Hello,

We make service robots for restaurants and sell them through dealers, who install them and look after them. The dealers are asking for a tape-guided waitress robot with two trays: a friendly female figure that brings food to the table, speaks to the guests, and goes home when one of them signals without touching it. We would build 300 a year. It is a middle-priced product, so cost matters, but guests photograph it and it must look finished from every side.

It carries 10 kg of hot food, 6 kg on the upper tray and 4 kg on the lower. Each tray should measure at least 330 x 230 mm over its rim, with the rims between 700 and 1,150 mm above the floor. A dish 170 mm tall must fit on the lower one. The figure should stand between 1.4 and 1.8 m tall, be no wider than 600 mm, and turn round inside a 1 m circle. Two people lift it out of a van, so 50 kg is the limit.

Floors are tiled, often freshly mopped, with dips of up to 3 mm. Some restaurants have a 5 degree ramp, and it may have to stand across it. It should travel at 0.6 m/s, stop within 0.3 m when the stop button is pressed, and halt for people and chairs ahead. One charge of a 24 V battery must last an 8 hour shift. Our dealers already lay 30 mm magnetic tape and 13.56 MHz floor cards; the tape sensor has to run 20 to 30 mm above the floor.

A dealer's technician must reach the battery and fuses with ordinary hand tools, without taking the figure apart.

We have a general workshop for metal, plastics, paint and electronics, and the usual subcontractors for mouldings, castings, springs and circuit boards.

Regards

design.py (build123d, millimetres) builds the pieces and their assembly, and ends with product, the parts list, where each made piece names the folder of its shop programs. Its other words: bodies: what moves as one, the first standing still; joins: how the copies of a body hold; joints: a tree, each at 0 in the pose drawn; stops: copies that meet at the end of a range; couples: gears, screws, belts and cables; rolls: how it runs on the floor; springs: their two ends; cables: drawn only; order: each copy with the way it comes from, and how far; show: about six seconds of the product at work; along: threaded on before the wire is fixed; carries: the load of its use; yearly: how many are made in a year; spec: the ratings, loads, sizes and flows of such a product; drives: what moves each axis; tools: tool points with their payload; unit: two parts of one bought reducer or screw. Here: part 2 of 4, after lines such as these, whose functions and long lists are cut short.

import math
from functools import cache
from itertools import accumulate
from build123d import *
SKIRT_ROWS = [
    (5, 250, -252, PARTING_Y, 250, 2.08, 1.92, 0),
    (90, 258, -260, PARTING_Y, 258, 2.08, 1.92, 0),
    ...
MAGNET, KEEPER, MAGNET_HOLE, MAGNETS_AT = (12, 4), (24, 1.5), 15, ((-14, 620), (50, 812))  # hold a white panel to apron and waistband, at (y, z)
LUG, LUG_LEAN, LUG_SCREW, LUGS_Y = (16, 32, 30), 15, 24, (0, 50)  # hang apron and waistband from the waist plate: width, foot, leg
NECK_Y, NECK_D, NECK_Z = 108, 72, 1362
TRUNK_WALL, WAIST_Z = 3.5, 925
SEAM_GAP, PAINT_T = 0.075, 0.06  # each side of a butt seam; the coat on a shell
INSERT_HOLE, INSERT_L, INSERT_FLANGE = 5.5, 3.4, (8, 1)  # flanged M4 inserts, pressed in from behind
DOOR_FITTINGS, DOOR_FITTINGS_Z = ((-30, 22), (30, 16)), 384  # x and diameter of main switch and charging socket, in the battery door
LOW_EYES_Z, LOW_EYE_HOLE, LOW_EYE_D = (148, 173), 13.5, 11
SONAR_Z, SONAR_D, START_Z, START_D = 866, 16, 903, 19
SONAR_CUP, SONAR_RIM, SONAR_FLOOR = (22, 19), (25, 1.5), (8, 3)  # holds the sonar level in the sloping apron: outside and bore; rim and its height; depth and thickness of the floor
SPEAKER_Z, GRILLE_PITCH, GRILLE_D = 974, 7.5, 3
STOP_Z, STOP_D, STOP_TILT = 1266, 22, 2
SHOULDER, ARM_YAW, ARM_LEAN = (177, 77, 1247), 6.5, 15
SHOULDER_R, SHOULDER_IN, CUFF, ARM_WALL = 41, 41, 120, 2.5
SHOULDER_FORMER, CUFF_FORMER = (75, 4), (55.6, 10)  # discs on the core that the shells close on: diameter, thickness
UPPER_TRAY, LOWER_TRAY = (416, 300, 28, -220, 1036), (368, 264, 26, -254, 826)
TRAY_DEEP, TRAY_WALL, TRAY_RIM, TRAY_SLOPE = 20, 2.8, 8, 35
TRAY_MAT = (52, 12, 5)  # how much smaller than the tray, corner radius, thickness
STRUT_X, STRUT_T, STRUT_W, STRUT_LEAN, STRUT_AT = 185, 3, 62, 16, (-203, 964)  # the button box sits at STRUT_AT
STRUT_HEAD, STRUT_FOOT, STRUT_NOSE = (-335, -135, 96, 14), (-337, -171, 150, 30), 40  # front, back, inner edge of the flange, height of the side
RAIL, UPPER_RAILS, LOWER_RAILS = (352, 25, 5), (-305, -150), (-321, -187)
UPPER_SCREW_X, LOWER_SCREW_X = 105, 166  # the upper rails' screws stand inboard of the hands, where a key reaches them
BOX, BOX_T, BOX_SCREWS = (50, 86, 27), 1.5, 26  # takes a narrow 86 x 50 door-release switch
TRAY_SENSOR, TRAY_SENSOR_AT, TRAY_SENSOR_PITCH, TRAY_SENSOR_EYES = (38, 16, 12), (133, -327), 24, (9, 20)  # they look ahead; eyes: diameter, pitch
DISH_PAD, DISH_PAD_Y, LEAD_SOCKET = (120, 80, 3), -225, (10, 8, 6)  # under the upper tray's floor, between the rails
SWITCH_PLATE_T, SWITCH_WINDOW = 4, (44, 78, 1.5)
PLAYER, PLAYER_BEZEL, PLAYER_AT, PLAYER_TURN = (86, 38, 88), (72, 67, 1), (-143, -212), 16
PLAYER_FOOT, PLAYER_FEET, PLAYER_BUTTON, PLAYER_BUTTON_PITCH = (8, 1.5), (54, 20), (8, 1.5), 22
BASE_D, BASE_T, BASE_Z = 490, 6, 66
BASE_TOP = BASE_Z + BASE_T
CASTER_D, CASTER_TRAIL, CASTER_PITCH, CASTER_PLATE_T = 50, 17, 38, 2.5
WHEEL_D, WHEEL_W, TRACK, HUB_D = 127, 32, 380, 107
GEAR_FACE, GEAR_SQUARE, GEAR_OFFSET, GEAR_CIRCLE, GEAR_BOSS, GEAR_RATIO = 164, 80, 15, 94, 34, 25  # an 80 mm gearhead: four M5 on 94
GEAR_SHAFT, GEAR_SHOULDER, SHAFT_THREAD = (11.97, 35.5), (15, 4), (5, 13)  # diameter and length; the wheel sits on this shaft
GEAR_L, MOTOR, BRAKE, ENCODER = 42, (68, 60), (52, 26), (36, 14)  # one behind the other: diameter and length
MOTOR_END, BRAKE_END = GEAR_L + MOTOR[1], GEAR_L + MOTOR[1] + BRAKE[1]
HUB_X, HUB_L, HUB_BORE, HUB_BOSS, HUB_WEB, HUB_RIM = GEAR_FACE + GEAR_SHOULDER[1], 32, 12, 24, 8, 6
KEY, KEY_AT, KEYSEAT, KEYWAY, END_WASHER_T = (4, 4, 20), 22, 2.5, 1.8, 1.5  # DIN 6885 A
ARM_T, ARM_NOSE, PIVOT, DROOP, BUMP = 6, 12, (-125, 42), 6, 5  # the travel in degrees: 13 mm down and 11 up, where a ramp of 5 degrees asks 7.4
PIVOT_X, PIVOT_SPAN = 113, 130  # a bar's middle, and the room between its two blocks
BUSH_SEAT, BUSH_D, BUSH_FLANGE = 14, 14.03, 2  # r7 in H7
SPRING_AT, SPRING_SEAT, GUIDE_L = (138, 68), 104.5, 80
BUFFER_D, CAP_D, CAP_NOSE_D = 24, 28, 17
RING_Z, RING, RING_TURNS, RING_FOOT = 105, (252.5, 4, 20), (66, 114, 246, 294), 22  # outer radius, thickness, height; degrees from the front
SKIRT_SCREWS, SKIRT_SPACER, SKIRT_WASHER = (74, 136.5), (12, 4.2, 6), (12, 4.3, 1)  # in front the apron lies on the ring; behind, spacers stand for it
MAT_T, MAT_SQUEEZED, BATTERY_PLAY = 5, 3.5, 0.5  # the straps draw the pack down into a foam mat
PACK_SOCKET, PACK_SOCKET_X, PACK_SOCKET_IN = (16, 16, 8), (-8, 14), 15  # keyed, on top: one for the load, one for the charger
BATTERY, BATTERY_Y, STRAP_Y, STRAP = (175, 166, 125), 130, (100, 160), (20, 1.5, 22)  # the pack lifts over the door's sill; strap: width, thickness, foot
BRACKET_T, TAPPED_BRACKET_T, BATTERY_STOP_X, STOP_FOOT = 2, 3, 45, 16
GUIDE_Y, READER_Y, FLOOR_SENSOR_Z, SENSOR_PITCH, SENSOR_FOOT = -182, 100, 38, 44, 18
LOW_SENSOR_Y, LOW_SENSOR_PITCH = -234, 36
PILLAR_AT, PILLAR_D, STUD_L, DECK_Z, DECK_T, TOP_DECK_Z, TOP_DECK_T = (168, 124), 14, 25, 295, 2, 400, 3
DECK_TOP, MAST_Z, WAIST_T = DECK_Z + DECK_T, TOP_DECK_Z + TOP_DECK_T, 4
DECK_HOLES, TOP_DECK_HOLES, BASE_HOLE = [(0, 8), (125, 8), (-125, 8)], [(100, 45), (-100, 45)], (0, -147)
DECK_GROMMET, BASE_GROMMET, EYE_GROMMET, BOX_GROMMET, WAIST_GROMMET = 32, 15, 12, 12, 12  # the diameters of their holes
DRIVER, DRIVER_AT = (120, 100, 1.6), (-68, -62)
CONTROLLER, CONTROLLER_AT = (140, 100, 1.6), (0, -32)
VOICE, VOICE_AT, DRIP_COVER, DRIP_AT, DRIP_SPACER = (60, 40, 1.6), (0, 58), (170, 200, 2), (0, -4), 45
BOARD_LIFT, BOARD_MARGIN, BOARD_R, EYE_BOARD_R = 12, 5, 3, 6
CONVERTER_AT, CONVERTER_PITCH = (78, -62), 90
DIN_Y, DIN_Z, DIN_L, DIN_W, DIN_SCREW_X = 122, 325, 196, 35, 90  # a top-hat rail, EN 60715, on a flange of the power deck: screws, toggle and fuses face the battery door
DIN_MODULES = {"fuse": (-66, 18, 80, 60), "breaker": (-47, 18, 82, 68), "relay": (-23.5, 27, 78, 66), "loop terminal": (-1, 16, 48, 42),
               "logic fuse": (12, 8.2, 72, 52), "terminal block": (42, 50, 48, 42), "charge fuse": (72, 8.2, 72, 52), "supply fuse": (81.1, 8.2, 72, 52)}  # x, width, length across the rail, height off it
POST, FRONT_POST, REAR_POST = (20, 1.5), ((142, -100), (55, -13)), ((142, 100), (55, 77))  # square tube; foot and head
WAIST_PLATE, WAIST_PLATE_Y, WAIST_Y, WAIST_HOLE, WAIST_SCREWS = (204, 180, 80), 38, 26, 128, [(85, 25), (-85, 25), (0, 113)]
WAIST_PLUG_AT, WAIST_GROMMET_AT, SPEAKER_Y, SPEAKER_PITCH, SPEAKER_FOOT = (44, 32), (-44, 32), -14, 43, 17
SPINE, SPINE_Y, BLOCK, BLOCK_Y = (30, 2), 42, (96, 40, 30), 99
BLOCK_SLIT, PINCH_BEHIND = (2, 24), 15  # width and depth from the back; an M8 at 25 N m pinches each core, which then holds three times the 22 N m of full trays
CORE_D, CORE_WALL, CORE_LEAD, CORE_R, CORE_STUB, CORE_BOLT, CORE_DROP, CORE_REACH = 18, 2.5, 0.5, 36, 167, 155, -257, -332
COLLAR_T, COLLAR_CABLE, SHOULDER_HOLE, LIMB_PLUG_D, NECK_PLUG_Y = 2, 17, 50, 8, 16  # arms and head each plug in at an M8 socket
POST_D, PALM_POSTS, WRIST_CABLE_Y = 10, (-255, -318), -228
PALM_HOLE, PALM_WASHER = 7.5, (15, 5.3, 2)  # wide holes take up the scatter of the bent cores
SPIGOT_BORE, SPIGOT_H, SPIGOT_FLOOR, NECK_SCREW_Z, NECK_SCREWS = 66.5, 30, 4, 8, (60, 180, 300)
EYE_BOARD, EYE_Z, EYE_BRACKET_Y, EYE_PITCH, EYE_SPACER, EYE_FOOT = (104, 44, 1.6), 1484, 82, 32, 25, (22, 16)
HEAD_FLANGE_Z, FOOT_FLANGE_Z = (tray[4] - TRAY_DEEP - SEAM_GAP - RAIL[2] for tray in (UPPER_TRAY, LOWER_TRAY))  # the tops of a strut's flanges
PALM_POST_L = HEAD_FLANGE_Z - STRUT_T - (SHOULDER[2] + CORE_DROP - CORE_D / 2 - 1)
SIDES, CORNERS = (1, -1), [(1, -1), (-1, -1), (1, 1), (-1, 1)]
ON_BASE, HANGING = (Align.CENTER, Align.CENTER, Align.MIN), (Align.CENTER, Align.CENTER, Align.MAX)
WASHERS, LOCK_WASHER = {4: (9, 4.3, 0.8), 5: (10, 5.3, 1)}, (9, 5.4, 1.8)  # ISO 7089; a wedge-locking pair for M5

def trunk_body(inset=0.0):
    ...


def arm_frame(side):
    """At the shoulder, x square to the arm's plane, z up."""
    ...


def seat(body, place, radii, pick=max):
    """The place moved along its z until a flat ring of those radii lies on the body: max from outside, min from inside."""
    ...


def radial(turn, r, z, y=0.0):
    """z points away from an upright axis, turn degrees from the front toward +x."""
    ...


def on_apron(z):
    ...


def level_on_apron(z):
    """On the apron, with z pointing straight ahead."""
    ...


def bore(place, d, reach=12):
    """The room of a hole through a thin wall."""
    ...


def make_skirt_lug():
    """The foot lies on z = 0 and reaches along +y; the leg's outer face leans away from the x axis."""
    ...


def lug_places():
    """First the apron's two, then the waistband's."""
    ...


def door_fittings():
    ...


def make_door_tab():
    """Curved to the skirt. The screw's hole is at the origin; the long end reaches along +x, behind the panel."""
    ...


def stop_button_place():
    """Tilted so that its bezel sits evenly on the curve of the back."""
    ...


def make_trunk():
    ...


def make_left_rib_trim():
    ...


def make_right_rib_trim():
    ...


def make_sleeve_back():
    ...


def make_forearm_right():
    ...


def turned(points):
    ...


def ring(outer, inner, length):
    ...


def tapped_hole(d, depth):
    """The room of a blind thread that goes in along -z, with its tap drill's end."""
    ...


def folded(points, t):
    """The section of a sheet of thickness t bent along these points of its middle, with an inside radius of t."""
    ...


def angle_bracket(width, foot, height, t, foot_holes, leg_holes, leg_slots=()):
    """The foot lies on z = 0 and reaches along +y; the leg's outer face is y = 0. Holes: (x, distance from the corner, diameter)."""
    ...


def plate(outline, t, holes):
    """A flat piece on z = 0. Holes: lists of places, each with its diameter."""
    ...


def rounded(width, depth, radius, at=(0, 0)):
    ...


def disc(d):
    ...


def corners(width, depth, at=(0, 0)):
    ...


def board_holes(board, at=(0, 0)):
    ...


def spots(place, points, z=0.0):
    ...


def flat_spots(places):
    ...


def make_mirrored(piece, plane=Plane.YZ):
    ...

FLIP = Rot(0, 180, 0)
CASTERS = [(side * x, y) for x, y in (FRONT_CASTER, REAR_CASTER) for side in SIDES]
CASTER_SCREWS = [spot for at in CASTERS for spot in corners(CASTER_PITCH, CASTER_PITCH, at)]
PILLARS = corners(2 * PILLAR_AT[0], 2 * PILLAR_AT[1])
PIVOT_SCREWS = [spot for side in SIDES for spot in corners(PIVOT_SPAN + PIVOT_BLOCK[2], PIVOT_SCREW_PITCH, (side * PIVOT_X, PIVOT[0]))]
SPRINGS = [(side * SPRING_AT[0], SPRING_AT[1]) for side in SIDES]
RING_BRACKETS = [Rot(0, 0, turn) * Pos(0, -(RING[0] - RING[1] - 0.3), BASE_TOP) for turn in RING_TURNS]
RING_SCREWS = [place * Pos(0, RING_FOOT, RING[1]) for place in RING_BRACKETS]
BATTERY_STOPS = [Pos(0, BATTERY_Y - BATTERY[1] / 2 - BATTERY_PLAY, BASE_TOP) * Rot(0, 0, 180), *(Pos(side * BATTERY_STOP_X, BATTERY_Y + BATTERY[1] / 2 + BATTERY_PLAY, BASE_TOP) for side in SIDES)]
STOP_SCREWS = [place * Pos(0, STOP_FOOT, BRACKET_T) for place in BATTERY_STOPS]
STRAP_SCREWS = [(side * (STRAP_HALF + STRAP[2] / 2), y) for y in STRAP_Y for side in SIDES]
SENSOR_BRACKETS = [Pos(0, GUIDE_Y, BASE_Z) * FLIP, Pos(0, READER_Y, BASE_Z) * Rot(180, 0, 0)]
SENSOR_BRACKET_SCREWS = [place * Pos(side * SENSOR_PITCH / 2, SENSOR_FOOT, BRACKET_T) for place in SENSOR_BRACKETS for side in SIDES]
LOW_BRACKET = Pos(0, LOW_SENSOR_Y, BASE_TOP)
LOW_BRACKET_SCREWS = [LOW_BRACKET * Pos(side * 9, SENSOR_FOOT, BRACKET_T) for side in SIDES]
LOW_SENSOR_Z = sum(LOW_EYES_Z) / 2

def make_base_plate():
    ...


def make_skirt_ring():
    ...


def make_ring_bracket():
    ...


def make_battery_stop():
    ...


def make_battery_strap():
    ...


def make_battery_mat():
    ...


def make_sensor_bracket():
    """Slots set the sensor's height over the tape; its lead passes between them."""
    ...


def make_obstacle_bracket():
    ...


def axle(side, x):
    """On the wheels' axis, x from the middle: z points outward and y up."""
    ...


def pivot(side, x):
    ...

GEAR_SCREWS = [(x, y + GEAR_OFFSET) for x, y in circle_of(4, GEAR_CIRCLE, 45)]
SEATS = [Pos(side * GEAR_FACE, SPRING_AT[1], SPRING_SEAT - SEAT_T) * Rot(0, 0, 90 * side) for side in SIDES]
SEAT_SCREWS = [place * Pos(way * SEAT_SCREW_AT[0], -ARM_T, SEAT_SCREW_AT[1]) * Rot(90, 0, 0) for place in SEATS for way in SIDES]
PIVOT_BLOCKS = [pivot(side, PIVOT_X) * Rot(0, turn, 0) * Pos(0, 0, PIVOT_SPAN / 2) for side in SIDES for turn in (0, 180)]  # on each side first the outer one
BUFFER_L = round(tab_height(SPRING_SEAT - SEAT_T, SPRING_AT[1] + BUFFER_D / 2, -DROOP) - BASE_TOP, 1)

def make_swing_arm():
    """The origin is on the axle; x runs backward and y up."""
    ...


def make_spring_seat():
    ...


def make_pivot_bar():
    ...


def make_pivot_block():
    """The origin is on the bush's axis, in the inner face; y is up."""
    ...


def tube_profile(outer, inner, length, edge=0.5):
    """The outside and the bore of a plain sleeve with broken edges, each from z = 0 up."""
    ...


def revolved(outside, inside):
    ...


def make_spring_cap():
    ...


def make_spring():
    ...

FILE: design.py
# ---------------------------------------------------------------- decks and mast
PILLAR_THREAD, LOWER_PILLAR_L, UPPER_PILLAR_L = (6, 16), DECK_Z - BASE_TOP, TOP_DECK_Z - DECK_TOP
DIN_PLACE = Plane((0, DIN_Y, DIN_Z), x_dir=(-1, 0, 0), z_dir=(0, 1, 0)).location
DECK_NUTS = [Pos(CONVERTER_AT[0] + side * CONVERTER_PITCH / 2, CONVERTER_AT[1], DECK_TOP) for side in SIDES] + [DIN_PLACE * Pos(side * DIN_SCREW_X, 0) for side in SIDES]  # on the screws' side
LUG_SCREWS = [place * Pos(0, LUG_SCREW, BRACKET_T) for place in lug_places()]
DRIVER_POSTS, LOGIC_POSTS, DRIP_POSTS = board_holes(DRIVER, DRIVER_AT), board_holes(CONTROLLER, CONTROLLER_AT) + board_holes(VOICE, VOICE_AT), board_holes(DRIP_COVER, DRIP_AT)
SPEAKER_BRACKET = Pos(0, SPEAKER_Y, WAIST_Z)
SPEAKER_BRACKET_SCREWS = [SPEAKER_BRACKET * Pos(side * 22, SPEAKER_FOOT, TAPPED_BRACKET_T) for side in SIDES]


def stub_of(side, distance):
    """On an arm core's stub, so far in from the shoulder."""
    return arm_frame(side) * Pos(-side * distance, 0, 0)


def make_pillar(length):
    with BuildPart() as pillar:
        Cylinder(PILLAR_D / 2, length, align=ON_BASE)
        chamfer(pillar.edges().filter_by(GeomType.CIRCLE), 0.5)
        with Locations(Pos(0, 0, length), FLIP):
            add(tapped_hole(*PILLAR_THREAD), mode=Mode.SUBTRACT)
    return pillar.part


def deck_outline(notch):
    """A rectangle over the pillars, its front and back drawn in by the notch."""
    width, depth = (2 * (v + 14) for v in PILLAR_AT)
    with BuildSketch() as outline:
        RectangleRounded(width, depth, 14)
        with Locations((0, depth / 2 + 20), (0, -depth / 2 - 20)):
            RectangleRounded(220, 2 * (notch + 20), 20, mode=Mode.SUBTRACT)
    return outline.sketch


def make_power_deck():
    """A flange at its back carries the rail."""
    t = DECK_T
    with BuildPart() as deck:
        add(plate(deck_outline(24), t, [(PILLARS, 6.6), (DECK_HOLES, DECK_GROMMET), (DRIVER_POSTS, 4.2)]))
        extrude(Plane.YZ * folded([(DIN_Y - 20, t / 2), (DIN_Y - t / 2, t / 2), (DIN_Y - t / 2, DIN_Z + DIN_W / 2 - DECK_Z)], t), DIN_L / 2, both=True)
        fillet(deck.edges().filter_by(Axis.Y).group_by(Axis.Z)[-1], 3)
        add([bore(Pos(0, 0, -DECK_Z) * place, 5.4, 2 * t) for place in DECK_NUTS], mode=Mode.SUBTRACT)
    return deck.part


def make_logic_deck():
    vents = [(side * foot[0], foot[1]) for foot, _ in (FRONT_POST, REAR_POST) for side in SIDES]
    return plate(deck_outline(24), TOP_DECK_T, [(PILLARS + vents, 6.6), (TOP_DECK_HOLES, DECK_GROMMET), (LOGIC_POSTS + DRIP_POSTS, 4.2), ([CONTROLLER_AT], 70)])


def make_drip_cover():
    return plate(rounded(*DRIP_COVER[:2], 5), DRIP_COVER[2], [(board_holes(DRIP_COVER), 3.4)])


def make_board(board):
    return plate(rounded(*board[:2], BOARD_R), board[2], [(board_holes(board), 3.2)])


def make_driver_board():
    return make_board(DRIVER)


def make_controller_board():
    return make_board(CONTROLLER)


def make_eye_board():
    return plate(rounded(*EYE_BOARD[:2], EYE_BOARD_R), EYE_BOARD[2], [([(0, side * EYE_PITCH / 2) for side in SIDES], 3.2)])


def post_ends(post, side=1):
    return Vector(side * post[0][0], post[0][1], MAST_Z), Vector(side * post[1][0], post[1][1], WAIST_Z - WAIST_T)


SPINE_ENDS = Vector(0, SPINE_Y, WAIST_Z), Vector(0, BLOCK_Y, SHOULDER[2] - BLOCK[2] / 2)


def lean_of(foot, head):
    return (head - foot).get_angle(Vector(0, 0, 1))


def leaning(foot, head):
    """z runs from foot to head; x points away from the lean."""
    along = (head - foot).normalized()
    return Plane(foot, x_dir=Vector(0, 0, 1) - along * along.Z, z_dir=along).location


def make_tube(section, foot, head):
    """A square tube, both ends sawn level."""
    (side, wall), length, lean = section, (head - foot).length, lean_of(foot, head)
    with BuildPart() as tube:
        with BuildSketch(Plane.XY.offset(-side)):
            RectangleRounded(side, side, 2 * wall)
            RectangleRounded(side - 2 * wall, side - 2 * wall, wall, mode=Mode.SUBTRACT)
        extrude(amount=length + 2 * side)
        split(bisect_by=Plane.XY.rotated((0, lean, 0)), keep=Keep.TOP)
        split(bisect_by=Plane(Pos(0, 0, length) * Rot(0, lean, 0)), keep=Keep.BOTTOM)
    return tube.part


def make_waist_plate():
    return plate(rounded(*WAIST_PLATE, (0, WAIST_PLATE_Y)), WAIST_T, [
        (WAIST_SCREWS, 4.5), ([WAIST_PLUG_AT], 20.2), ([WAIST_GROMMET_AT], WAIST_GROMMET), ([(0, SPINE_Y)], 8), (flat_spots(SPEAKER_BRACKET_SCREWS + LUG_SCREWS), 4)])


def make_speaker_bracket():
    middle = SPEAKER_Z - WAIST_Z
    return angle_bracket(60, SPEAKER_FOOT + 8, middle + 30, TAPPED_BRACKET_T, [(side * 22, SPEAKER_FOOT, 4.5) for side in SIDES],
                         [(0, middle, 47)] + [(x, z, 3) for x, z in corners(SPEAKER_PITCH, SPEAKER_PITCH, (0, middle))])


BLOCK_PLACE = Pos(0, BLOCK_Y, SHOULDER[2])
CORE_BORE, CORE_BORE_DEPTH = CORE_D + 0.1, 54  # reamed; the two bores meet in the middle
BLOCK_BORES = [BLOCK_PLACE.inverse() * stub_of(side, SHOULDER[0] - BLOCK[0] / 2 - 2) * Rot(0, side * 90, 0) for side in SIDES]
BLOCK_BOLTS = [BLOCK_PLACE.inverse() * stub_of(side, CORE_BOLT) * Pos(0, 0, BLOCK[2] / 2) for side in SIDES]
PINCH_BOLTS = [place * Pos(0, PINCH_BEHIND) for place in BLOCK_BOLTS]


def make_shoulder_block():
    """A clamp, slit from the back. The cross bolts keep the cores in and leave them 2 degrees each way, to level the trays before the pinch bolts are drawn."""
    (length, depth, height), (slit, slit_depth) = BLOCK, BLOCK_SLIT
    with BuildPart() as block:
        Box(*BLOCK)
        with Locations(*BLOCK_BORES):
            Cylinder(CORE_BORE / 2, CORE_BORE_DEPTH, align=HANGING, mode=Mode.SUBTRACT)
        with Locations((0, depth / 2)):
            Box(length, 2 * slit_depth, slit, mode=Mode.SUBTRACT)
        for places, d, clear in ((BLOCK_BOLTS, 6, 6.2), (PINCH_BOLTS, 8, 8.5)):
            with Locations(*places):
                Cylinder(d / 2, height, align=HANGING, mode=Mode.SUBTRACT)
                Cylinder(clear / 2, height / 2, align=HANGING, mode=Mode.SUBTRACT)
    return block.part


SPIGOT_PROFILE = (tube_profile(SPIGOT_BORE - 0.3, 0, SPIGOT_H, 1)[0], [(27, 0), (27, SPIGOT_H - SPIGOT_FLOOR), (7, SPIGOT_H - SPIGOT_FLOOR), (7, SPIGOT_H)])
SPIGOT_PLACE = Pos(0, NECK_Y, NECK_Z - SPIGOT_H / 2)
SPIGOT_SCREWS = [radial(turn, SPIGOT_BORE / 2, SPIGOT_H / 2 + way * NECK_SCREW_Z) for way in (-1, 1) for turn in NECK_SCREWS]
EYE_BRACKET = Pos(0, EYE_BRACKET_Y, NECK_Z + SPIGOT_H / 2)
EYE_BRACKET_SCREWS = [EYE_BRACKET * Pos(side * EYE_FOOT[0] / 2, EYE_FOOT[1], TAPPED_BRACKET_T) for side in SIDES]


def make_neck_spigot():
    with BuildPart() as spigot:
        add(revolved(*SPIGOT_PROFILE))
        add([bore(place, 3, 9) for place in SPIGOT_SCREWS], mode=Mode.SUBTRACT)
        with Locations(*flat_spots([SPIGOT_PLACE.inverse() * place for place in EYE_BRACKET_SCREWS])):
            Hole(3 / 2)
        with Locations((0, NECK_PLUG_Y)):
            Hole((LIMB_PLUG_D + 0.2) / 2)
    return spigot.part


def make_eye_bracket():
    middle = EYE_Z - EYE_BRACKET.position.Z
    return angle_bracket(34, EYE_FOOT[1] + 6, middle + EYE_PITCH / 2 + 7, TAPPED_BRACKET_T, [(side * EYE_FOOT[0] / 2, EYE_FOOT[1], 3.4) for side in SIDES],
                         [(0, middle + side * EYE_PITCH / 2, 3) for side in SIDES] + [(0, middle, EYE_GROMMET)])


# ---------------------------------------------------------------- arm cores and tray frame
CORE_ELBOW = Vector(0, CORE_DROP * math.tan(math.radians(ARM_LEAN)), CORE_DROP)
CORE_PATH = [Vector(-CORE_STUB, 0, 0), Vector(0, 0, 0), CORE_ELBOW, Vector(0, CORE_REACH, CORE_DROP)]  # of the left arm
CORE_HOLES = [(Pos(-CORE_BOLT, 0, 0), 6.6), *((Pos(0, y, CORE_DROP), POST_D + 0.1) for y in PALM_POSTS)]


@cache
def make_left_arm_core():
    with BuildPart() as core:
        with BuildLine() as path:
            FilletPolyline(*CORE_PATH, radius=CORE_R)
        with BuildSketch(Plane.YZ.offset(-CORE_STUB)):
            Circle(CORE_D / 2)
            Circle(CORE_D / 2 - CORE_WALL, mode=Mode.SUBTRACT)
        sweep(path=path.line)
        chamfer([end.outer_wire().edge() for end in core.faces().filter_by(GeomType.PLANE)], CORE_LEAD)
        add([bore(place, d, CORE_D) for place, d in CORE_HOLES], mode=Mode.SUBTRACT)
    return core.part


def make_right_arm_core():
    return make_mirrored(make_left_arm_core())


PALM_THREAD = (5, 12)


def make_palm_post():
    with BuildPart() as post:
        Cylinder(POST_D / 2, PALM_POST_L, align=HANGING)
        chamfer(post.edges().filter_by(GeomType.CIRCLE), 0.5)
        add(tapped_hole(*PALM_THREAD), mode=Mode.SUBTRACT)
    return post.part


def palm_posts(side):
    """The tops of a hand's two posts."""
    return [arm_frame(side) * Pos(0, y, HEAD_FLANGE_Z - STRUT_T - SHOULDER[2]) for y in PALM_POSTS]


def make_shoulder_collar():
    return plate(disc(2 * SHOULDER_R), COLLAR_T, [([(0, 0)], CORE_D + 0.2), ([(0, COLLAR_CABLE)], LIMB_PLUG_D + 0.2)])


def former(size, slot):
    """A disc with a slot for the core that runs so far from its middle along +x."""
    d, t = size
    with BuildPart() as flat:
        with BuildSketch():
            Circle(d / 2)
            with Locations((slot / 2, 0)):
                SlotCenterToCenter(slot, CORE_D + 0.2, mode=Mode.SUBTRACT)
        extrude(amount=t)
    return flat.part


def make_shoulder_former():
    """Its slot clears the nut of the arm's socket."""
    return former(SHOULDER_FORMER, COLLAR_CABLE)


def make_cuff_former():
    """It goes on the core sideways; the leads pass through its slot."""
    return former(CUFF_FORMER, CUFF_FORMER[0] / 2)


def collar_place(side):
    return stub_of(side, SHOULDER_IN + COLLAR_T) * Plane((0, 0, 0), x_dir=(0, side, 0), z_dir=(side, 0, 0)).location


BOX_PLACE = Plane.YZ.offset(STRUT_X + STRUT_T).location * Pos(*STRUT_AT) * Rot(0, 0, -STRUT_LEAN)
STOP_BOX_PLACE = Plane((-STRUT_X - STRUT_T, 0, 0), x_dir=(0, -1, 0), z_dir=(-1, 0, 0)).location * Pos(-STRUT_AT[0], STRUT_AT[1]) * Rot(0, 0, STRUT_LEAN)  # its mirror image, on the right strut
BOX_PLACES = [BOX_PLACE, STOP_BOX_PLACE]
BOX_HOLES = [([(0, side * BOX_SCREWS) for side in SIDES], 3.4), ([(0, 0)], BOX_GROMMET)]
TRAY_SENSOR_SCREWS = [(TRAY_SENSOR_AT[0] + side * TRAY_SENSOR_PITCH / 2, TRAY_SENSOR_AT[1]) for side in SIDES]


@cache
def strut():
    """The left strut: a slanted web between two rails, whose flanges turn in under the trays."""
    t, x, top, low = STRUT_T, STRUT_X + STRUT_T / 2, HEAD_FLANGE_Z, FOOT_FLANGE_Z - STRUT_T
    edge = lambda way, z: (STRUT_AT[0] + (z - STRUT_AT[1]) * math.tan(math.radians(STRUT_LEAN)) + way * STRUT_W / 2 / math.cos(math.radians(STRUT_LEAN)), z)
    (front, back, head_in, head), (toe, heel, foot_in, foot) = STRUT_HEAD, STRUT_FOOT
    with BuildPart() as side:
        with BuildSketch(Plane.YZ.offset(STRUT_X)) as web:
            with BuildLine():
                Polyline((front, top - 2 * t), (front, top - 4 * t), (front + STRUT_NOSE, top - head), edge(-1, top - head), edge(-1, low + foot), (toe, low + foot), (toe, low + 2 * t),
                         (heel, low + 2 * t), (heel, low + foot), edge(1, low + foot), edge(1, top - head), (back, top - head), (back, top - 2 * t), close=True)
            make_face()
            for way, z, radius in ((-1, top - head, 24), (1, top - head, 14), (-1, low + foot, 20), (1, low + foot, 14)):
                fillet(web.vertices().sort_by_distance(edge(way, z))[0], radius)
            fillet([web.vertices().sort_by_distance((y, low + foot))[0] for y in (toe, heel)], 8)
        extrude(amount=t)
        extrude(Plane.XZ.offset(-back) * folded([(x, top - 3 * t), (x, top - t / 2), (head_in, top - t / 2)], t), back - front)
        extrude(Plane.XZ.offset(-heel) * folded([(x, low + 3 * t), (x, low + t / 2), (foot_in, low + t / 2)], t), heel - toe)
        for holes, z, d in ((flat_spots(palm_posts(1)), top, PALM_HOLE), ([(UPPER_SCREW_X, y) for y in UPPER_RAILS], top, 4.5), (TRAY_SENSOR_SCREWS, top, 3.4), ([(LOWER_SCREW_X, y) for y in LOWER_RAILS], low + t, 4.5)):
            with Locations(*[(*spot, z) for spot in holes]):
                Cylinder(d / 2, t, align=HANGING, mode=Mode.SUBTRACT)
    return side.part


def make_left_strut():
    with BuildPart() as side:
        add(strut())
        add([bore(place, d, 4) for holes, d in BOX_HOLES for place in spots(BOX_PLACE, holes)], mode=Mode.SUBTRACT)
    return side.part


def make_right_strut():
    return make_mirrored(make_left_strut())


def make_tray_rail():
    return plate(rounded(*RAIL[:2], 4), RAIL[2], [([(side * x, 0) for x in (UPPER_SCREW_X, LOWER_SCREW_X) for side in SIDES], 4)])


def make_button_box():
    """Four walls folded up from the floor, with open corners."""
    (width, length, deep), t = BOX, BOX_T
    with BuildPart() as box:
        for plane, span, run in ((Plane.XZ, width, length), (Plane.YZ, length, width)):
            half = (span - t) / 2
            extrude(plane * folded([(-half, deep), (-half, t / 2), (half, t / 2), (half, deep)], t), run / 2 - 2 * t - 0.5, both=True)
        for holes, d in BOX_HOLES:
            with Locations(*holes):
                Hole(d / 2)
    return box.part


# ---------------------------------------------------------------- bought parts
HEADS = {"ISO4762": {3: (5.5, 3), 4: (7, 4), 5: (8.5, 5), 6: (10, 6), 8: (13, 8)}, "ISO7380": {3: (5.7, 1.65), 4: (7.6, 2.2), 5: (9.5, 2.75), 6: (10.5, 3.3)}, "ISO7045": {3: (5.6, 2.4)}}


@cache
def make_screw(name):
    kind, size = name.split()
    d, length = map(float, size.lstrip("M").split("x"))
    (across, high), tip = HEADS[kind][d], d / 10
    crown = [(across / 2, 0.9 * high), (0.45 * across, high)] if kind == "ISO4762" else [(across / 2, 0.2 * high), (0.42 * across, 0.6 * high), (0.24 * across, high)]
    with BuildPart() as screw:
        add(turned([(0, -length), (d / 2 - tip, -length), (d / 2, tip - length), (d / 2, 0), (across / 2, 0), *crown, (0, high)]))
        with BuildSketch(Plane.XY.offset(high)):
            RegularPolygon(0.4 * d if kind == "ISO4762" else 0.28 * d, 6, major_radius=False)
        extrude(amount=-0.55 * high, mode=Mode.SUBTRACT)
    return screw.part


def make_set_screw(d, length):
    with BuildPart() as screw:
        Cylinder(d / 2, length, align=HANGING)
        chamfer(screw.edges().sort_by(Axis.Z)[0], d / 10)
    return screw.part


def hexagon(across, length, bore_d):
    with BuildPart() as nut:
        with BuildSketch():
            RegularPolygon(across / 2, 6, major_radius=False)
            Circle(bore_d / 2, mode=Mode.SUBTRACT)
        extrude(amount=length)
    return nut.part


def make_hex_spacer(length):
    with BuildPart() as spacer:
        add(hexagon(5.5, length, 3))
        with Locations((0, 0, -6)):
            Cylinder(1.5, length - 2, align=ON_BASE)
    return spacer.part


def make_clinch_nut():
    return turned([(2, -0.9), (2.7, -0.9), (2.7, 0), (3.95, 0), (3.95, 2), (2, 2)])


def make_bush():
    return turned([(5, BUSH_FLANGE), (9, BUSH_FLANGE), (9, 0), (BUSH_D / 2, 0), (BUSH_D / 2, -12), (5, -12)])


def make_guide_bolt():
    """A shoulder screw, ISO 7379."""
    with BuildPart() as bolt:
        add(turned([(0, -13), (4, -13), (4, 0), (5, 0), (5, GUIDE_L), (8, GUIDE_L), (8, GUIDE_L + 7), (0, GUIDE_L + 7)]))
        with BuildSketch(Plane.XY.offset(GUIDE_L + 7)):
            RegularPolygon(2.5, 6, major_radius=False)
        extrude(amount=-4, mode=Mode.SUBTRACT)
    return bolt.part


def make_grommet(d, t):
    r, wall = d / 2, 3 if d > 20 else 1.5
    return turned([(r - wall, -2), (r, -2), (r + 0.4 * wall, 0), (r, 0), (r, t), (r + wall, t), (r + wall, t + 2), (r - wall, t + 2)])


def make_insert():
    """Its flange lies under z = 0; the knurled barrel is 0.08 over its hole."""
    (flange, t), barrel = INSERT_FLANGE, INSERT_HOLE / 2 + 0.04
    return turned([(2, -t), (flange / 2, -t), (flange / 2, 0), (barrel, 0), (barrel, INSERT_L - 0.4), (barrel - 0.3, INSERT_L), (2, INSERT_L)])


def make_caster_plate():
    with BuildPart() as top:
        with BuildSketch():
            RectangleRounded(CASTER_PITCH + 12, CASTER_PITCH + 12, 5)
        extrude(amount=-CASTER_PLATE_T)
        Cylinder(18, 10.5, align=HANGING)
        Hole(8.1 / 2)
        with Locations(*corners(CASTER_PITCH, CASTER_PITCH)):
            Hole(5.5 / 2)
    return top.part


def make_caster_fork():
    drop = CASTER_D / 2 - BASE_Z
    with BuildPart() as fork:
        with BuildSketch(Plane.YZ):
            with BuildLine():
                Polyline((CASTER_TRAIL + 7, drop), (14, -12), (-12, -12), (CASTER_TRAIL - 7, drop))
                ThreePointArc((CASTER_TRAIL - 7, drop), (CASTER_TRAIL, drop - 7), (CASTER_TRAIL + 7, drop))
            make_face()
        extrude(amount=13, both=True)
        Box(21, 80, 120, mode=Mode.SUBTRACT)
        add(turned([(0, -1), (4, -1), (4, -10.6), (19, -10.6), (19, -13.6), (0, -13.6)]))
        with Locations(Plane.YZ * Pos(CASTER_TRAIL, drop)):
            Cylinder(3, 27)
    return fork.part


def make_caster_wheel():
    with BuildPart() as wheel:
        Cylinder(CASTER_D / 2, 20)
        fillet(wheel.edges().filter_by(GeomType.CIRCLE), 3)
        Hole(6.1 / 2)
    return wheel.part


def make_gearhead():
    """The gearmotor's parts share one origin: on the output shaft, in the mounting face."""
    with BuildPart() as case:
        extrude(rounded(GEAR_SQUARE, GEAR_SQUARE, 6, (0, GEAR_OFFSET)), -GEAR_L)
        Cylinder(GEAR_BOSS / 2, 2, align=ON_BASE)
        Hole((GEAR_SHOULDER[0] + 0.1) / 2)
        with Locations((0, 10, -GEAR_L)):
            Cylinder(28, 30, align=ON_BASE, mode=Mode.SUBTRACT)
        with Locations(*GEAR_SCREWS):
            Cylinder(2.5, 14, align=HANGING, mode=Mode.SUBTRACT)
    return case.part


def make_gearhead_shaft():
    (d, end), (neck, shoulder) = GEAR_SHAFT, GEAR_SHOULDER
    with BuildPart() as shaft:
        add(turned([(0, -30), (10, -30), (10, -12.1), (neck / 2, -12.1), (neck / 2, shoulder), (d / 2, shoulder), (d / 2, end - 0.5), (d / 2 - 0.5, end), (0, end)]))
        with Locations((0, HUB_BORE / 2 - KEYSEAT + KEY[1] / 2, KEY_AT)):
            Box(*KEY)
        with Locations((0, 0, end)):
            add(tapped_hole(*SHAFT_THREAD), mode=Mode.SUBTRACT)
    return shaft.part


def make_motor():
    r = MOTOR[0] / 2
    with BuildPart() as motor:
        extrude(Pos(0, 0, -GEAR_L) * rounded(GEAR_SQUARE, GEAR_SQUARE, 6), -8)
        add(turned([(0, -GEAR_L), (r, -GEAR_L), (r, 3 - MOTOR_END), (r - 3, -MOTOR_END), (0, -MOTOR_END)]))
        with Locations((0, 0, -76)):
            Cylinder(25, 42, mode=Mode.SUBTRACT)
        Hole(8.1 / 2)
    return motor.part


def make_motor_rotor():
    return turned([(0, -BRAKE_END - 9), (4, -BRAKE_END - 9), (4, -96.9), (24, -96.9), (24, -55.1), (4, -55.1), (4, -16), (0, -16)])


def make_brake():
    r = BRAKE[0] / 2
    return turned([(4.5, -MOTOR_END), (r, -MOTOR_END), (r, 1 - BRAKE_END), (r - 1, -BRAKE_END), (4.5, -BRAKE_END)])


def make_encoder():
    r, end = ENCODER[0] / 2, -BRAKE_END - ENCODER[1]
    return turned([(0, end), (r - 1, end), (r, end + 1), (r, -BRAKE_END), (6, -BRAKE_END), (6, end + 3), (0, end + 3)])


def make_wheel_hub():
    """z = 0 lies against the shaft's shoulder."""
    with BuildPart() as hub:
        Cylinder(HUB_BOSS / 2, HUB_L, align=ON_BASE)
        with Locations((0, 0, TRACK / 2 - HUB_X)):
            Cylinder(HUB_D / 2, HUB_WEB)
        with Locations((0, 0, (TRACK - WHEEL_W) / 2 - HUB_X)):
            add(ring(HUB_D, HUB_D - 2 * HUB_RIM, WHEEL_W))
        Hole(HUB_BORE / 2)
        chamfer(hub.edges().group_by(Axis.Z)[0].sort_by(SortBy.RADIUS)[0], 0.5)
        Box(HUB_BORE / 2 + KEYWAY, KEY[0], HUB_L, align=(Align.MIN, Align.CENTER, Align.MIN), mode=Mode.SUBTRACT)
    return hub.part


def make_tyre():
    with BuildPart() as tyre:
        Cylinder(WHEEL_D / 2, WHEEL_W)
        fillet(tyre.edges().filter_by(GeomType.CIRCLE), 4)
        Hole(HUB_D / 2)
    return tyre.part


def housing(size, radius, threads=(), d=4, depth=8):
    """A bought unit's case, standing on z = 0, with tapped holes in that face."""
    with BuildPart() as case:
        extrude(rounded(*size[:2], radius), size[2])
        chamfer(case.edges().group_by(Axis.Z)[-1], min(1, radius / 2))
        for spot in threads:
            with Locations(spot):
                Cylinder(d / 2, depth, align=ON_BASE, mode=Mode.SUBTRACT)
    return case.part


SENSOR_THREADS = [(side * SENSOR_PITCH / 2, 0) for side in SIDES]
LOW_SENSOR_THREADS = [(0, side * LOW_SENSOR_PITCH / 2) for side in SIDES]
TRAY_SENSOR_THREADS = [(side * TRAY_SENSOR_PITCH / 2, 0) for side in SIDES]


def make_battery():
    with BuildPart() as pack:
        add(housing(BATTERY, 6))
        with Locations(*[(x, PACK_SOCKET_IN - BATTERY[1] / 2, BATTERY[2]) for x in PACK_SOCKET_X]):
            Box(*PACK_SOCKET, align=ON_BASE)
    return pack.part


def make_low_sensor():
    with BuildPart() as sensor:
        add(housing((24, 48, 14), 3, LOW_SENSOR_THREADS, 3))
        with Locations(*[(0, z - LOW_SENSOR_Z, 13) for z in LOW_EYES_Z]):
            Cylinder(LOW_EYE_D / 2, LOW_SENSOR_Y - SKIRT_ROWS[2][2] - 13.5, align=ON_BASE)
    return sensor.part


def make_tray_sensor():
    """Sender and receiver look along -y; the lead plugs in behind."""
    (_, depth, height), (eye, pitch) = TRAY_SENSOR, TRAY_SENSOR_EYES
    with BuildPart() as sensor:
        add(housing(TRAY_SENSOR, 2, TRAY_SENSOR_THREADS, 3))
        with BuildSketch(Plane.XZ.offset(depth / 2)):
            with Locations(*[(side * pitch / 2, height / 2 - 0.5) for side in SIDES]):
                Circle(eye / 2)
        extrude(amount=-1.5, mode=Mode.SUBTRACT)
        with Locations((0, depth / 2, height / 2)):
            Box(*LEAD_SOCKET)
    return sensor.part


def make_dish_sensor():
    """z = 0 sticks to the tray; the lead plugs in from +x."""
    with BuildPart() as pad:
        add(housing(DISH_PAD, 6))
        with Locations((DISH_PAD[0] / 2 - LEAD_SOCKET[0], 0, DISH_PAD[2])):
            Box(*LEAD_SOCKET, align=ON_BASE)
    return pad.part

def make_converter():
    with BuildPart() as converter:
        add(plate(rounded(CONVERTER_PITCH + 12, 22, 4), 2, [([(side * CONVERTER_PITCH / 2, 0) for side in SIDES], 4.5)]))
        add(housing((74, 74, 32), 3))
        with Locations(*[(x, 0, 32) for x in range(-28, 29, 8)]):
            Box(4, 80, 16, mode=Mode.SUBTRACT)
    return converter.part


def make_din_rail():
    with BuildPart() as rail:
        with BuildSketch(Plane.YZ):
            Polygon((-17.5, 7.5), (-17.5, 6.5), (-13.5, 6.5), (-13.5, 0), (13.5, 0), (13.5, 6.5), (17.5, 6.5), (17.5, 7.5), (12.5, 7.5), (12.5, 1), (-12.5, 1), (-12.5, 7.5), align=None)
        extrude(amount=DIN_L / 2, both=True)
        with Locations(*[(side * DIN_SCREW_X, 0) for side in SIDES]):
            Hole(4.5 / 2)
    return rail.part


def make_din_module(kind):
    """Its foot hooks over one lip of the rail, and a springy latch snaps under the other."""
    _, width, depth, height = DIN_MODULES[kind]
    with BuildPart() as module:
        with BuildSketch(Plane.YZ):
            with Locations((0, 3)):
                Rectangle(depth, 0.7 * height, align=(Align.CENTER, Align.MIN))
                Rectangle(0.55 * depth, height, align=(Align.CENTER, Align.MIN))
            with Locations((0, 7)):
                Rectangle(DIN_W, 1, mode=Mode.SUBTRACT)
            with Locations((0, 5)):
                Rectangle(33.8, 4, mode=Mode.SUBTRACT)
            with Locations((-17.5, 7.5), (-21.5, 0)):
                Rectangle(2, 20, align=(Align.MIN, Align.MIN), mode=Mode.SUBTRACT)
        extrude(amount=width / 2, both=True)
    return module.part


def make_voice_module():
    with BuildPart() as module:
        add(make_board(VOICE))
        with Locations((0, 0, VOICE[2])):
            Box(36, 24, 8, align=ON_BASE)
    return module.part


def make_panel_part(d, bezel, high, length, ring_d=0.0):
    """A switch or socket that goes in from the front: a bezel on z = 0, a threaded barrel, and its terminals behind."""
    face = [(ring_d / 2 + 1, high), (ring_d / 2 + 1, high - 1), (ring_d / 2 - 1, high - 1), (ring_d / 2 - 1, high)] if ring_d else []
    return turned([(0, -length), (d / 2 - 2.5, -length), (d / 2 - 2.5, 8 - length), (d / 2, 8 - length), (d / 2, 0), (bezel / 2, 0), (bezel / 2, high / 2), (bezel / 2 - 1, high), *face, (0, high)])


def make_panel_nut(size):
    return hexagon(size[0] + 3, NUT_T, size[0])


def nut_seat(inside, place, size):
    """Where a panel nut lies against a shell's inner face."""
    return seat(inside, place, (size[0] / 2, (size[0] + 3) / math.sqrt(3)), min) * Pos(0, 0, -NUT_T)


def make_speaker():
    """Its frame lies on z = 0, the cone facing +z."""
    with BuildPart() as speaker:
        add(plate(rounded(53, 53, 5), 2, [(corners(SPEAKER_PITCH, SPEAKER_PITCH), 3.4)]))
        add(turned([(0, 0), (23, 0), (16, -12), (16, -24), (0, -24)]))
        add(turned([(0, 2), (22, 2), (7, -7), (0, -5)]), mode=Mode.SUBTRACT)
    return speaker.part


def make_exit_switch():
    """Its plate closes the box; two bosses reach to the box's floor."""
    with BuildPart() as switch:
        add(housing((*BOX[:2], SWITCH_PLATE_T), 3))
        Box(30, 40, 16, align=HANGING)
        with Locations(*BOX_HOLES[0][0]):
            Cylinder(4, BOX[2] - BOX_T, align=HANGING)
        with Locations(*[(x, y, BOX_T - BOX[2]) for x, y in BOX_HOLES[0][0]]):
            Cylinder(1.5, 10, align=ON_BASE, mode=Mode.SUBTRACT)
    return switch.part


def make_stop_cap():
    """The mushroom head of the tray frame's stop button."""
    return turned([(0, 0), (11, 0), (11, 5), (14, 5), (14, 11), (10, 14), (0, 14)])


def make_player():
    """The small sound box on the upper tray; its front faces -y."""
    (width, depth, height), (foot, lift) = PLAYER, PLAYER_FOOT
    with BuildPart() as player:
        with BuildSketch(Plane.XZ):
            with Locations((0, (height + lift) / 2)):
                RectangleRounded(width, height - lift, 11)
        extrude(amount=depth / 2, both=True)
        fillet(player.edges().group_by(Axis.Y)[0] + player.edges().group_by(Axis.Y)[-1], 4)
        with BuildSketch(Plane.XZ.offset(depth / 2)):
            with Locations((0, height / 2)):
                Circle(PLAYER_BEZEL[1] / 2)
        extrude(amount=-PLAYER_BEZEL[2], mode=Mode.SUBTRACT)
        with Locations(*corners(*PLAYER_FEET)):
            Cylinder(foot / 2, lift, align=ON_BASE)
        with Locations((0, 0, height)), GridLocations(PLAYER_BUTTON_PITCH, 0, 3, 1):
            Cylinder(PLAYER_BUTTON[0] / 2, PLAYER_BUTTON[1], align=ON_BASE)
    return player.part


def make_scarf():
    """A rolled band round the neck, knotted on the left, with two loose ends."""
    r, knot = NECK_D / 2, Vector(20, -42, 2)
    with BuildPart() as scarf:
        with BuildSketch(Plane.XZ):
            with BuildLine():
                Spline((r, -13), (r + 6, -14), (r + 8, -9), (r + 6, -3), (r + 8, 3), (r + 6, 9), (r + 7, 15), (r + 4, 18), (r, 13))
                Line((r, 13), (r, -13))
            make_face()
        revolve(axis=Axis.Z)
        with Locations(knot + Vector(1, -3, 0)):
            Sphere(12)
        for spine in ([(20, -44, 2, 6), (6, -54, -5, 13), (-9, -61, -15, 14), (-20, -68, -28, 8), (-25, -72, -36, 2)], [(21, -44, 2, 6), (40, -45, -2, 12), (60, -37, -7, 17), (78, -25, -10, 10), (93, -15, -14, 2)]):
            along = (Vector(spine[-1][:3]) - Vector(spine[0][:3])).normalized()
            across = (Vector(0, 0, 1) - along * along.Z).normalized().rotate(Axis((0, 0, 0), along), math.copysign(-25, along.X))
            add(Solid.make_loft([Wire([Edge.make_ellipse(half, min(half / 2, 4), Plane(at, x_dir=across, z_dir=along))]) for *at, half in spine]))
    return scarf.part


# ---------------------------------------------------------------- where the fittings sit
DRIP_Z = TOP_DECK_Z + BOARD_LIFT + DRIP_SPACER
FACING_FRONT, FACING_BACK = Rot(90, 0, 0), Rot(-90, 0, 0)
FLOOR_SENSORS = [Pos(0, GUIDE_Y, FLOOR_SENSOR_Z) * FACING_FRONT, Pos(0, READER_Y, FLOOR_SENSOR_Z) * FACING_BACK]
LOW_SENSOR = Pos(0, LOW_SENSOR_Y, LOW_SENSOR_Z) * FACING_FRONT
MAIN_SWITCH, CHARGE_SOCKET = door_fittings()
WAIST_PLUG, SPEAKER = Pos(*WAIST_PLUG_AT, WAIST_Z - WAIST_T) * FLIP, Pos(0, SPEAKER_Y, SPEAKER_Z) * FACING_FRONT
EYE_POSTS = [Pos(0, EYE_BRACKET_Y, EYE_Z + side * EYE_PITCH / 2) * FACING_FRONT for side in SIDES]
SONAR, START_BUTTON, STOP_BUTTON = level_on_apron(SONAR_Z) * Pos(0, 0, -SONAR_FLOOR[0]), on_apron(START_Z), stop_button_place()
ARM_PLUGS = [collar_place(side) * Pos(0, COLLAR_CABLE) * FLIP for side in SIDES]
NECK_PLUG = SPIGOT_PLACE * Pos(0, NECK_PLUG_Y, SPIGOT_H - SPIGOT_FLOOR) * FLIP
DISH_SENSOR = Pos(0, DISH_PAD_Y, UPPER_TRAY[4] - TRAY_DEEP - SEAM_GAP) * FLIP
TRAY_SENSORS = [Pos(side * TRAY_SENSOR_AT[0], TRAY_SENSOR_AT[1], HEAD_FLANGE_Z - STRUT_T) * FLIP for side in SIDES]
PLAYER_PLACE = Pos(*PLAYER_AT, UPPER_TRAY[4] - TRAY_DEEP + TRAY_WALL + TRAY_MAT[2]) * Rot(0, 0, PLAYER_TURN)
RAILS = [Pos(0, y, z) for ys, z in ((UPPER_RAILS, HEAD_FLANGE_Z), (LOWER_RAILS, FOOT_FLANGE_Z)) for y in ys]
RAIL_SCREWS = [place * Pos(side * x, 0, -STRUT_T) * FLIP for place, x in zip(RAILS, 2 * [UPPER_SCREW_X] + 2 * [LOWER_SCREW_X]) for side in SIDES]
# Switches and sockets: barrel, bezel, its height, length behind the panel.
MAIN_SWITCH_SIZE, SOCKET_SIZE, WAIST_PLUG_SIZE = (DOOR_FITTINGS[0][1], 28, 6, 40), (DOOR_FITTINGS[1][1], 19, 4, 22), (20, 26, 16, 26)
SONAR_SIZE, START_SIZE, STOP_SIZE, LIMB_PLUG_SIZE = (SONAR_D, 18.5, 2, 22), (START_D, 22, 2, 30), (STOP_D, 25, 2.5, 36), (LIMB_PLUG_D, 11, 16, 17)
NUT_T = 3
GUIDE_SENSOR, CARD_READER = (100, 25, 17), (80, 24, 50)

if __name__ == "__main__":
    screw = make_screw
    caster_plate, caster_fork, caster_wheel = make_caster_plate(), make_caster_fork(), make_caster_wheel()
    swing_arm, spring_seat, pivot_bar, pivot_block, bush = make_swing_arm(), make_spring_seat(), make_pivot_bar(), make_pivot_block(), make_bush()
    gearhead, gear_shaft, motor, rotor, brake, encoder = make_gearhead(), make_gearhead_shaft(), make_motor(), make_motor_rotor(), make_brake(), make_encoder()
    hub, tyre, end_washer = make_wheel_hub(), make_tyre(), ring(20, 5.3, END_WASHER_T)
    buffer, spring, spring_cap, guide_bolt = ring(BUFFER_D, 10.5, BUFFER_L), make_spring(), make_spring_cap(), make_guide_bolt()
    sensor_bracket, ring_bracket, battery_stop, strap = make_sensor_bracket(), make_ring_bracket(), make_battery_stop(), make_battery_strap()
    lower_pillar, upper_pillar, stud = make_pillar(LOWER_PILLAR_L), make_pillar(UPPER_PILLAR_L), make_set_screw(6, STUD_L)
    standoff, clinch_nut, skirt_spacer = ring(4.2, 3, BOARD_LIFT), make_clinch_nut(), ring(*SKIRT_SPACER)
    deck_grommet, top_grommet, drip_spacer, eye_spacer = make_grommet(DECK_GROMMET, DECK_T), make_grommet(DECK_GROMMET, TOP_DECK_T), make_hex_spacer(DRIP_SPACER), make_hex_spacer(EYE_SPACER)
    front_post, rear_post = make_tube(POST, *post_ends(FRONT_POST)), make_tube(POST, *post_ends(REAR_POST))
    palm_post, collar, door_tab, rail, insert = make_palm_post(), make_shoulder_collar(), make_door_tab(), make_tray_rail(), make_insert()
    magnet, keeper = plate(disc(MAGNET[0]), MAGNET[1], []), plate(disc(KEEPER[0]), KEEPER[1], [])
    lock_washer, guide_nut, m4_washer, strap_washer = ring(*LOCK_WASHER), hexagon(13, 6.8, 8), ring(*WASHERS[4]), ring(*WASHERS[5])
    skirt_lug, skirt_washer, palm_washer = make_skirt_lug(), ring(*SKIRT_WASHER), ring(*PALM_WASHER)
    shoulder_former, cuff_former, limb_plug, limb_plug_nut = make_shoulder_former(), make_cuff_former(), make_panel_part(*LIMB_PLUG_SIZE), make_panel_nut(LIMB_PLUG_SIZE)
    sleeve_back, forearm_right, tray_sensor = make_sleeve_back(), make_forearm_right(), make_tray_sensor()
    button_box, box_grommet = make_button_box(), make_grommet(BOX_GROMMET, BOX_T + STRUT_T)
    assembly = Compound(children=[
        Pos(0, 0, BASE_Z) * make_base_plate(),  # Base plate-1
        Pos(*BASE_HOLE, BASE_Z) * make_grommet(BASE_GROMMET, BASE_T),  # Base grommet-1
        *[Pos(*at, BASE_Z) * caster_plate for at in CASTERS],  # Caster plate
        *[Pos(*at, BASE_Z) * caster_fork for at in CASTERS],  # Caster fork
        *[Pos(x, y + CASTER_TRAIL, CASTER_D / 2) * Rot(0, 90, 0) * caster_wheel for x, y in CASTERS],  # Caster wheel
        *[Pos(*at, BASE_Z - CASTER_PLATE_T) * FLIP * screw("ISO7380 M5x8") for at in CASTER_SCREWS],  # Caster screw
        *[place * sensor_bracket for place in SENSOR_BRACKETS],  # Sensor bracket
        FLOOR_SENSORS[0] * housing(GUIDE_SENSOR, 3, SENSOR_THREADS),  # Guide sensor-1
        FLOOR_SENSORS[1] * housing(CARD_READER, 3, SENSOR_THREADS),  # Card reader-1
        *[at * FLIP * screw("ISO7380 M4x8") for place in FLOOR_SENSORS for at in spots(place, SENSOR_THREADS, -BRACKET_T)],  # Floor sensor screw
        LOW_BRACKET * make_obstacle_bracket(),  # Obstacle bracket-1
        LOW_SENSOR * make_low_sensor(),  # Obstacle sensor-1
        *[at * FLIP * screw("ISO7380 M3x8") for at in spots(LOW_SENSOR, LOW_SENSOR_THREADS, -BRACKET_T)],  # Obstacle sensor screw
        *[place * screw("ISO7380 M4x8") for place in SENSOR_BRACKET_SCREWS + LOW_BRACKET_SCREWS],  # Bracket screw
        *[pivot(side, PIVOT_X) * pivot_bar for side in SIDES],  # Pivot bar
        *[axle(1, x) * swing_arm for x in (GEAR_FACE, -GEAR_FACE - ARM_T)],  # Swing arm
        *[place * pivot_block for place in PIVOT_BLOCKS],  # Pivot block
        *[place * FLIP * bush for place in PIVOT_BLOCKS],  # Pivot bush
        *[Pos(*at, BASE_TOP) * screw("ISO4762 M5x16") for at in PIVOT_SCREWS],  # Pivot screw
        *[place * spring_seat for place in SEATS],  # Spring seat
        *[place * screw("ISO4762 M5x12") for place in SEAT_SCREWS],  # Seat screw
        *[axle(side, GEAR_FACE) * gearhead for side in SIDES],  # Gearhead
        *[axle(side, GEAR_FACE) * gear_shaft for side in SIDES],  # Gearhead shaft
        *[axle(side, GEAR_FACE) * Pos(0, GEAR_OFFSET) * motor for side in SIDES],  # Motor
        *[axle(side, GEAR_FACE) * Pos(0, GEAR_OFFSET) * rotor for side in SIDES],  # Motor rotor
        *[axle(side, GEAR_FACE) * Pos(0, GEAR_OFFSET) * brake for side in SIDES],  # Brake
        *[axle(side, GEAR_FACE) * Pos(0, GEAR_OFFSET) * encoder for side in SIDES],  # Encoder
        *[at * screw("ISO7380 M5x16") for side in SIDES for at in spots(axle(side, GEAR_FACE), GEAR_SCREWS, ARM_T)],  # Gearhead screw
        *[axle(side, HUB_X) * Rot(0, 0, 90) * hub for side in SIDES],  # Wheel hub
        *[axle(side, TRACK / 2) * tyre for side in SIDES],  # Tyre
        *[axle(side, HUB_X + HUB_L) * end_washer for side in SIDES],  # Wheel washer
        *[axle(side, HUB_X + HUB_L + END_WASHER_T) * lock_washer for side in SIDES],  # Wheel lock washer
        *[axle(side, HUB_X + HUB_L + END_WASHER_T + LOCK_WASHER[2]) * screw("ISO4762 M5x12") for side in SIDES],  # Wheel screw
        *[Pos(*at, BASE_TOP) * buffer for at in SPRINGS],  # Buffer
        *[Pos(*at, SPRING_SEAT) * spring for at in SPRINGS],  # Wheel spring
        *[Pos(*at, BASE_TOP + GUIDE_L) * FLIP * spring_cap for at in SPRINGS],  # Spring cap
        *[Pos(*at, BASE_TOP) * guide_bolt for at in SPRINGS],  # Guide bolt
        *[Pos(*at, BASE_Z) * FLIP * guide_nut for at in SPRINGS],  # Guide nut
        Pos(0, BATTERY_Y, BASE_TOP) * make_battery_mat(),  # Battery mat-1
        Pos(0, BATTERY_Y, BASE_TOP + MAT_SQUEEZED) * make_battery(),  # Battery-1
        *[place * battery_stop for place in BATTERY_STOPS],  # Battery stop
        *[place * screw("ISO7380 M5x8") for place in STOP_SCREWS],  # Battery stop screw
        *[Pos(0, y, BASE_TOP) * strap for y in STRAP_Y],  # Battery strap
        *[Pos(*at, BASE_TOP + STRAP[1]) * strap_washer for at in STRAP_SCREWS],  # Strap washer
        *[Pos(*at, BASE_TOP + STRAP[1] + WASHERS[5][2]) * screw("ISO7380 M5x8") for at in STRAP_SCREWS],  # Strap screw
        Pos(0, 0, RING_Z) * make_skirt_ring(),  # Skirt ring-1
        *[place * ring_bracket for place in RING_BRACKETS],  # Ring bracket
        *[place * screw("ISO7380 M6x10") for place in RING_SCREWS],  # Ring screw
        *[radial(side * SKIRT_SCREWS[1], RING[0], RING_Z) * skirt_spacer for side in SIDES],  # Skirt spacer
        *[Pos(*at, BASE_TOP) * lower_pillar for at in PILLARS],  # Lower pillar
        *[Pos(*at, BASE_Z) * FLIP * screw("ISO4762 M6x16") for at in PILLARS],  # Pillar screw
        *[Pos(*at, DECK_Z + (DECK_T + STUD_L) / 2) * stud for at in PILLARS],  # Pillar stud
        Pos(0, 0, DECK_Z) * make_power_deck(),  # Power deck-1
        *[place * Pos(0, 0, -DECK_T) * FLIP * clinch_nut for place in DECK_NUTS],  # Deck nut
        *[Pos(*at, DECK_Z) * deck_grommet for at in DECK_HOLES],  # Deck grommet
        *[Pos(*at, DECK_Z) * standoff for at in DRIVER_POSTS],  # Driver standoff
        Pos(*DRIVER_AT, DECK_Z + BOARD_LIFT) * make_driver_board(),  # Driver board-1
        *[Pos(*at, DECK_Z + BOARD_LIFT + DRIVER[2]) * screw("ISO7045 M3x6") for at in DRIVER_POSTS],  # Driver board screw
        Pos(*CONVERTER_AT, DECK_TOP) * make_converter(),  # Converter-1
        DIN_PLACE * make_din_rail(),  # DIN rail-1
        *[place * Pos(0, 0, t) * screw("ISO7380 M4x8") for place, t in zip(DECK_NUTS, (2, 2, 1, 1))],  # Deck screw
        Pos(DIN_MODULES["fuse"][0], 0) * DIN_PLACE * make_din_module("fuse"),  # Fuse-1
        Pos(DIN_MODULES["breaker"][0], 0) * DIN_PLACE * make_din_module("breaker"),  # Breaker-1
        Pos(DIN_MODULES["relay"][0], 0) * DIN_PLACE * make_din_module("relay"),  # Relay-1
        Pos(DIN_MODULES["loop terminal"][0], 0) * DIN_PLACE * make_din_module("loop terminal"),  # Loop terminal-1
        Pos(DIN_MODULES["logic fuse"][0], 0) * DIN_PLACE * make_din_module("logic fuse"),  # Logic fuse-1
        Pos(DIN_MODULES["terminal block"][0], 0) * DIN_PLACE * make_din_module("terminal block"),  # Terminal block-1
        Pos(DIN_MODULES["charge fuse"][0], 0) * DIN_PLACE * make_din_module("charge fuse"),  # Charge fuse-1
        Pos(DIN_MODULES["supply fuse"][0], 0) * DIN_PLACE * make_din_module("supply fuse"),  # Supply fuse-1
        *[Pos(*at, DECK_TOP) * upper_pillar for at in PILLARS],  # Upper pillar
        Pos(0, 0, TOP_DECK_Z) * make_logic_deck(),  # Logic deck-1
        *[Pos(*at, MAST_Z) * screw("ISO4762 M6x16") for at in PILLARS],  # Mast screw
        *[leaning(*post_ends(FRONT_POST, side)) * front_post for side in SIDES],  # Front post
        *[leaning(*post_ends(REAR_POST, side)) * rear_post for side in SIDES],  # Rear post
        Pos(0, 0, WAIST_Z - WAIST_T) * make_waist_plate(),  # Waist plate-1
        leaning(*SPINE_ENDS) * make_tube(SPINE, *SPINE_ENDS),  # Spine-1
        BLOCK_PLACE * make_shoulder_block(),  # Shoulder block-1
        *[Pos(*at, TOP_DECK_Z) * top_grommet for at in TOP_DECK_HOLES],  # Mast grommet
        *[Pos(*at, TOP_DECK_Z) * standoff for at in LOGIC_POSTS + DRIP_POSTS],  # Logic standoff
        Pos(*CONTROLLER_AT, TOP_DECK_Z + BOARD_LIFT) * make_controller_board(),  # Controller board-1
        Pos(*VOICE_AT, TOP_DECK_Z + BOARD_LIFT) * make_voice_module(),  # Voice module-1
        *[Pos(*at, TOP_DECK_Z + BOARD_LIFT + CONTROLLER[2]) * screw("ISO7045 M3x6") for at in LOGIC_POSTS],  # Logic board screw
        *[Pos(*at, TOP_DECK_Z + BOARD_LIFT) * drip_spacer for at in DRIP_POSTS],  # Drip cover spacer
        Pos(*DRIP_AT, DRIP_Z) * make_drip_cover(),  # Drip cover-1
        *[Pos(*at, DRIP_Z + DRIP_COVER[2]) * screw("ISO7045 M3x6") for at in DRIP_POSTS],  # Drip cover screw
        WAIST_PLUG * make_panel_part(*WAIST_PLUG_SIZE),  # Waist connector-1
        WAIST_PLUG * Pos(0, 0, -WAIST_T - NUT_T) * make_panel_nut(WAIST_PLUG_SIZE),  # Waist connector nut-1
        Pos(*WAIST_GROMMET_AT, WAIST_Z - WAIST_T) * make_grommet(WAIST_GROMMET, WAIST_T),  # Waist grommet-1
        SPEAKER_BRACKET * make_speaker_bracket(),  # Speaker bracket-1
        SPEAKER * make_speaker(),  # Speaker-1
        *[at * screw("ISO7380 M3x6") for at in spots(SPEAKER, corners(SPEAKER_PITCH, SPEAKER_PITCH), 2)],  # Speaker screw
        *[place * screw("ISO7380 M4x8") for place in SPEAKER_BRACKET_SCREWS],  # Speaker bracket screw
        make_trunk(),  # Trunk-1
        *[Pos(*at, WAIST_Z + TRUNK_WALL) * FLIP * insert for at in WAIST_SCREWS],  # Trunk insert
        *[Pos(*at, WAIST_Z - WAIST_T) * FLIP * screw("ISO7380 M4x8") for at in WAIST_SCREWS],  # Trunk screw
        seat(trunk_body(), STOP_BUTTON, (STOP_D / 2, STOP_SIZE[1] / 2)) * make_panel_part(*STOP_SIZE, 17),  # Stop button-1
        nut_seat(trunk_body(TRUNK_WALL), STOP_BUTTON, STOP_SIZE) * Rot(0, 0, 30) * make_panel_nut(STOP_SIZE),  # Stop button nut-1
        make_left_rib_trim(),  # Left rib trim-1
        make_right_rib_trim(),  # Right rib trim-1
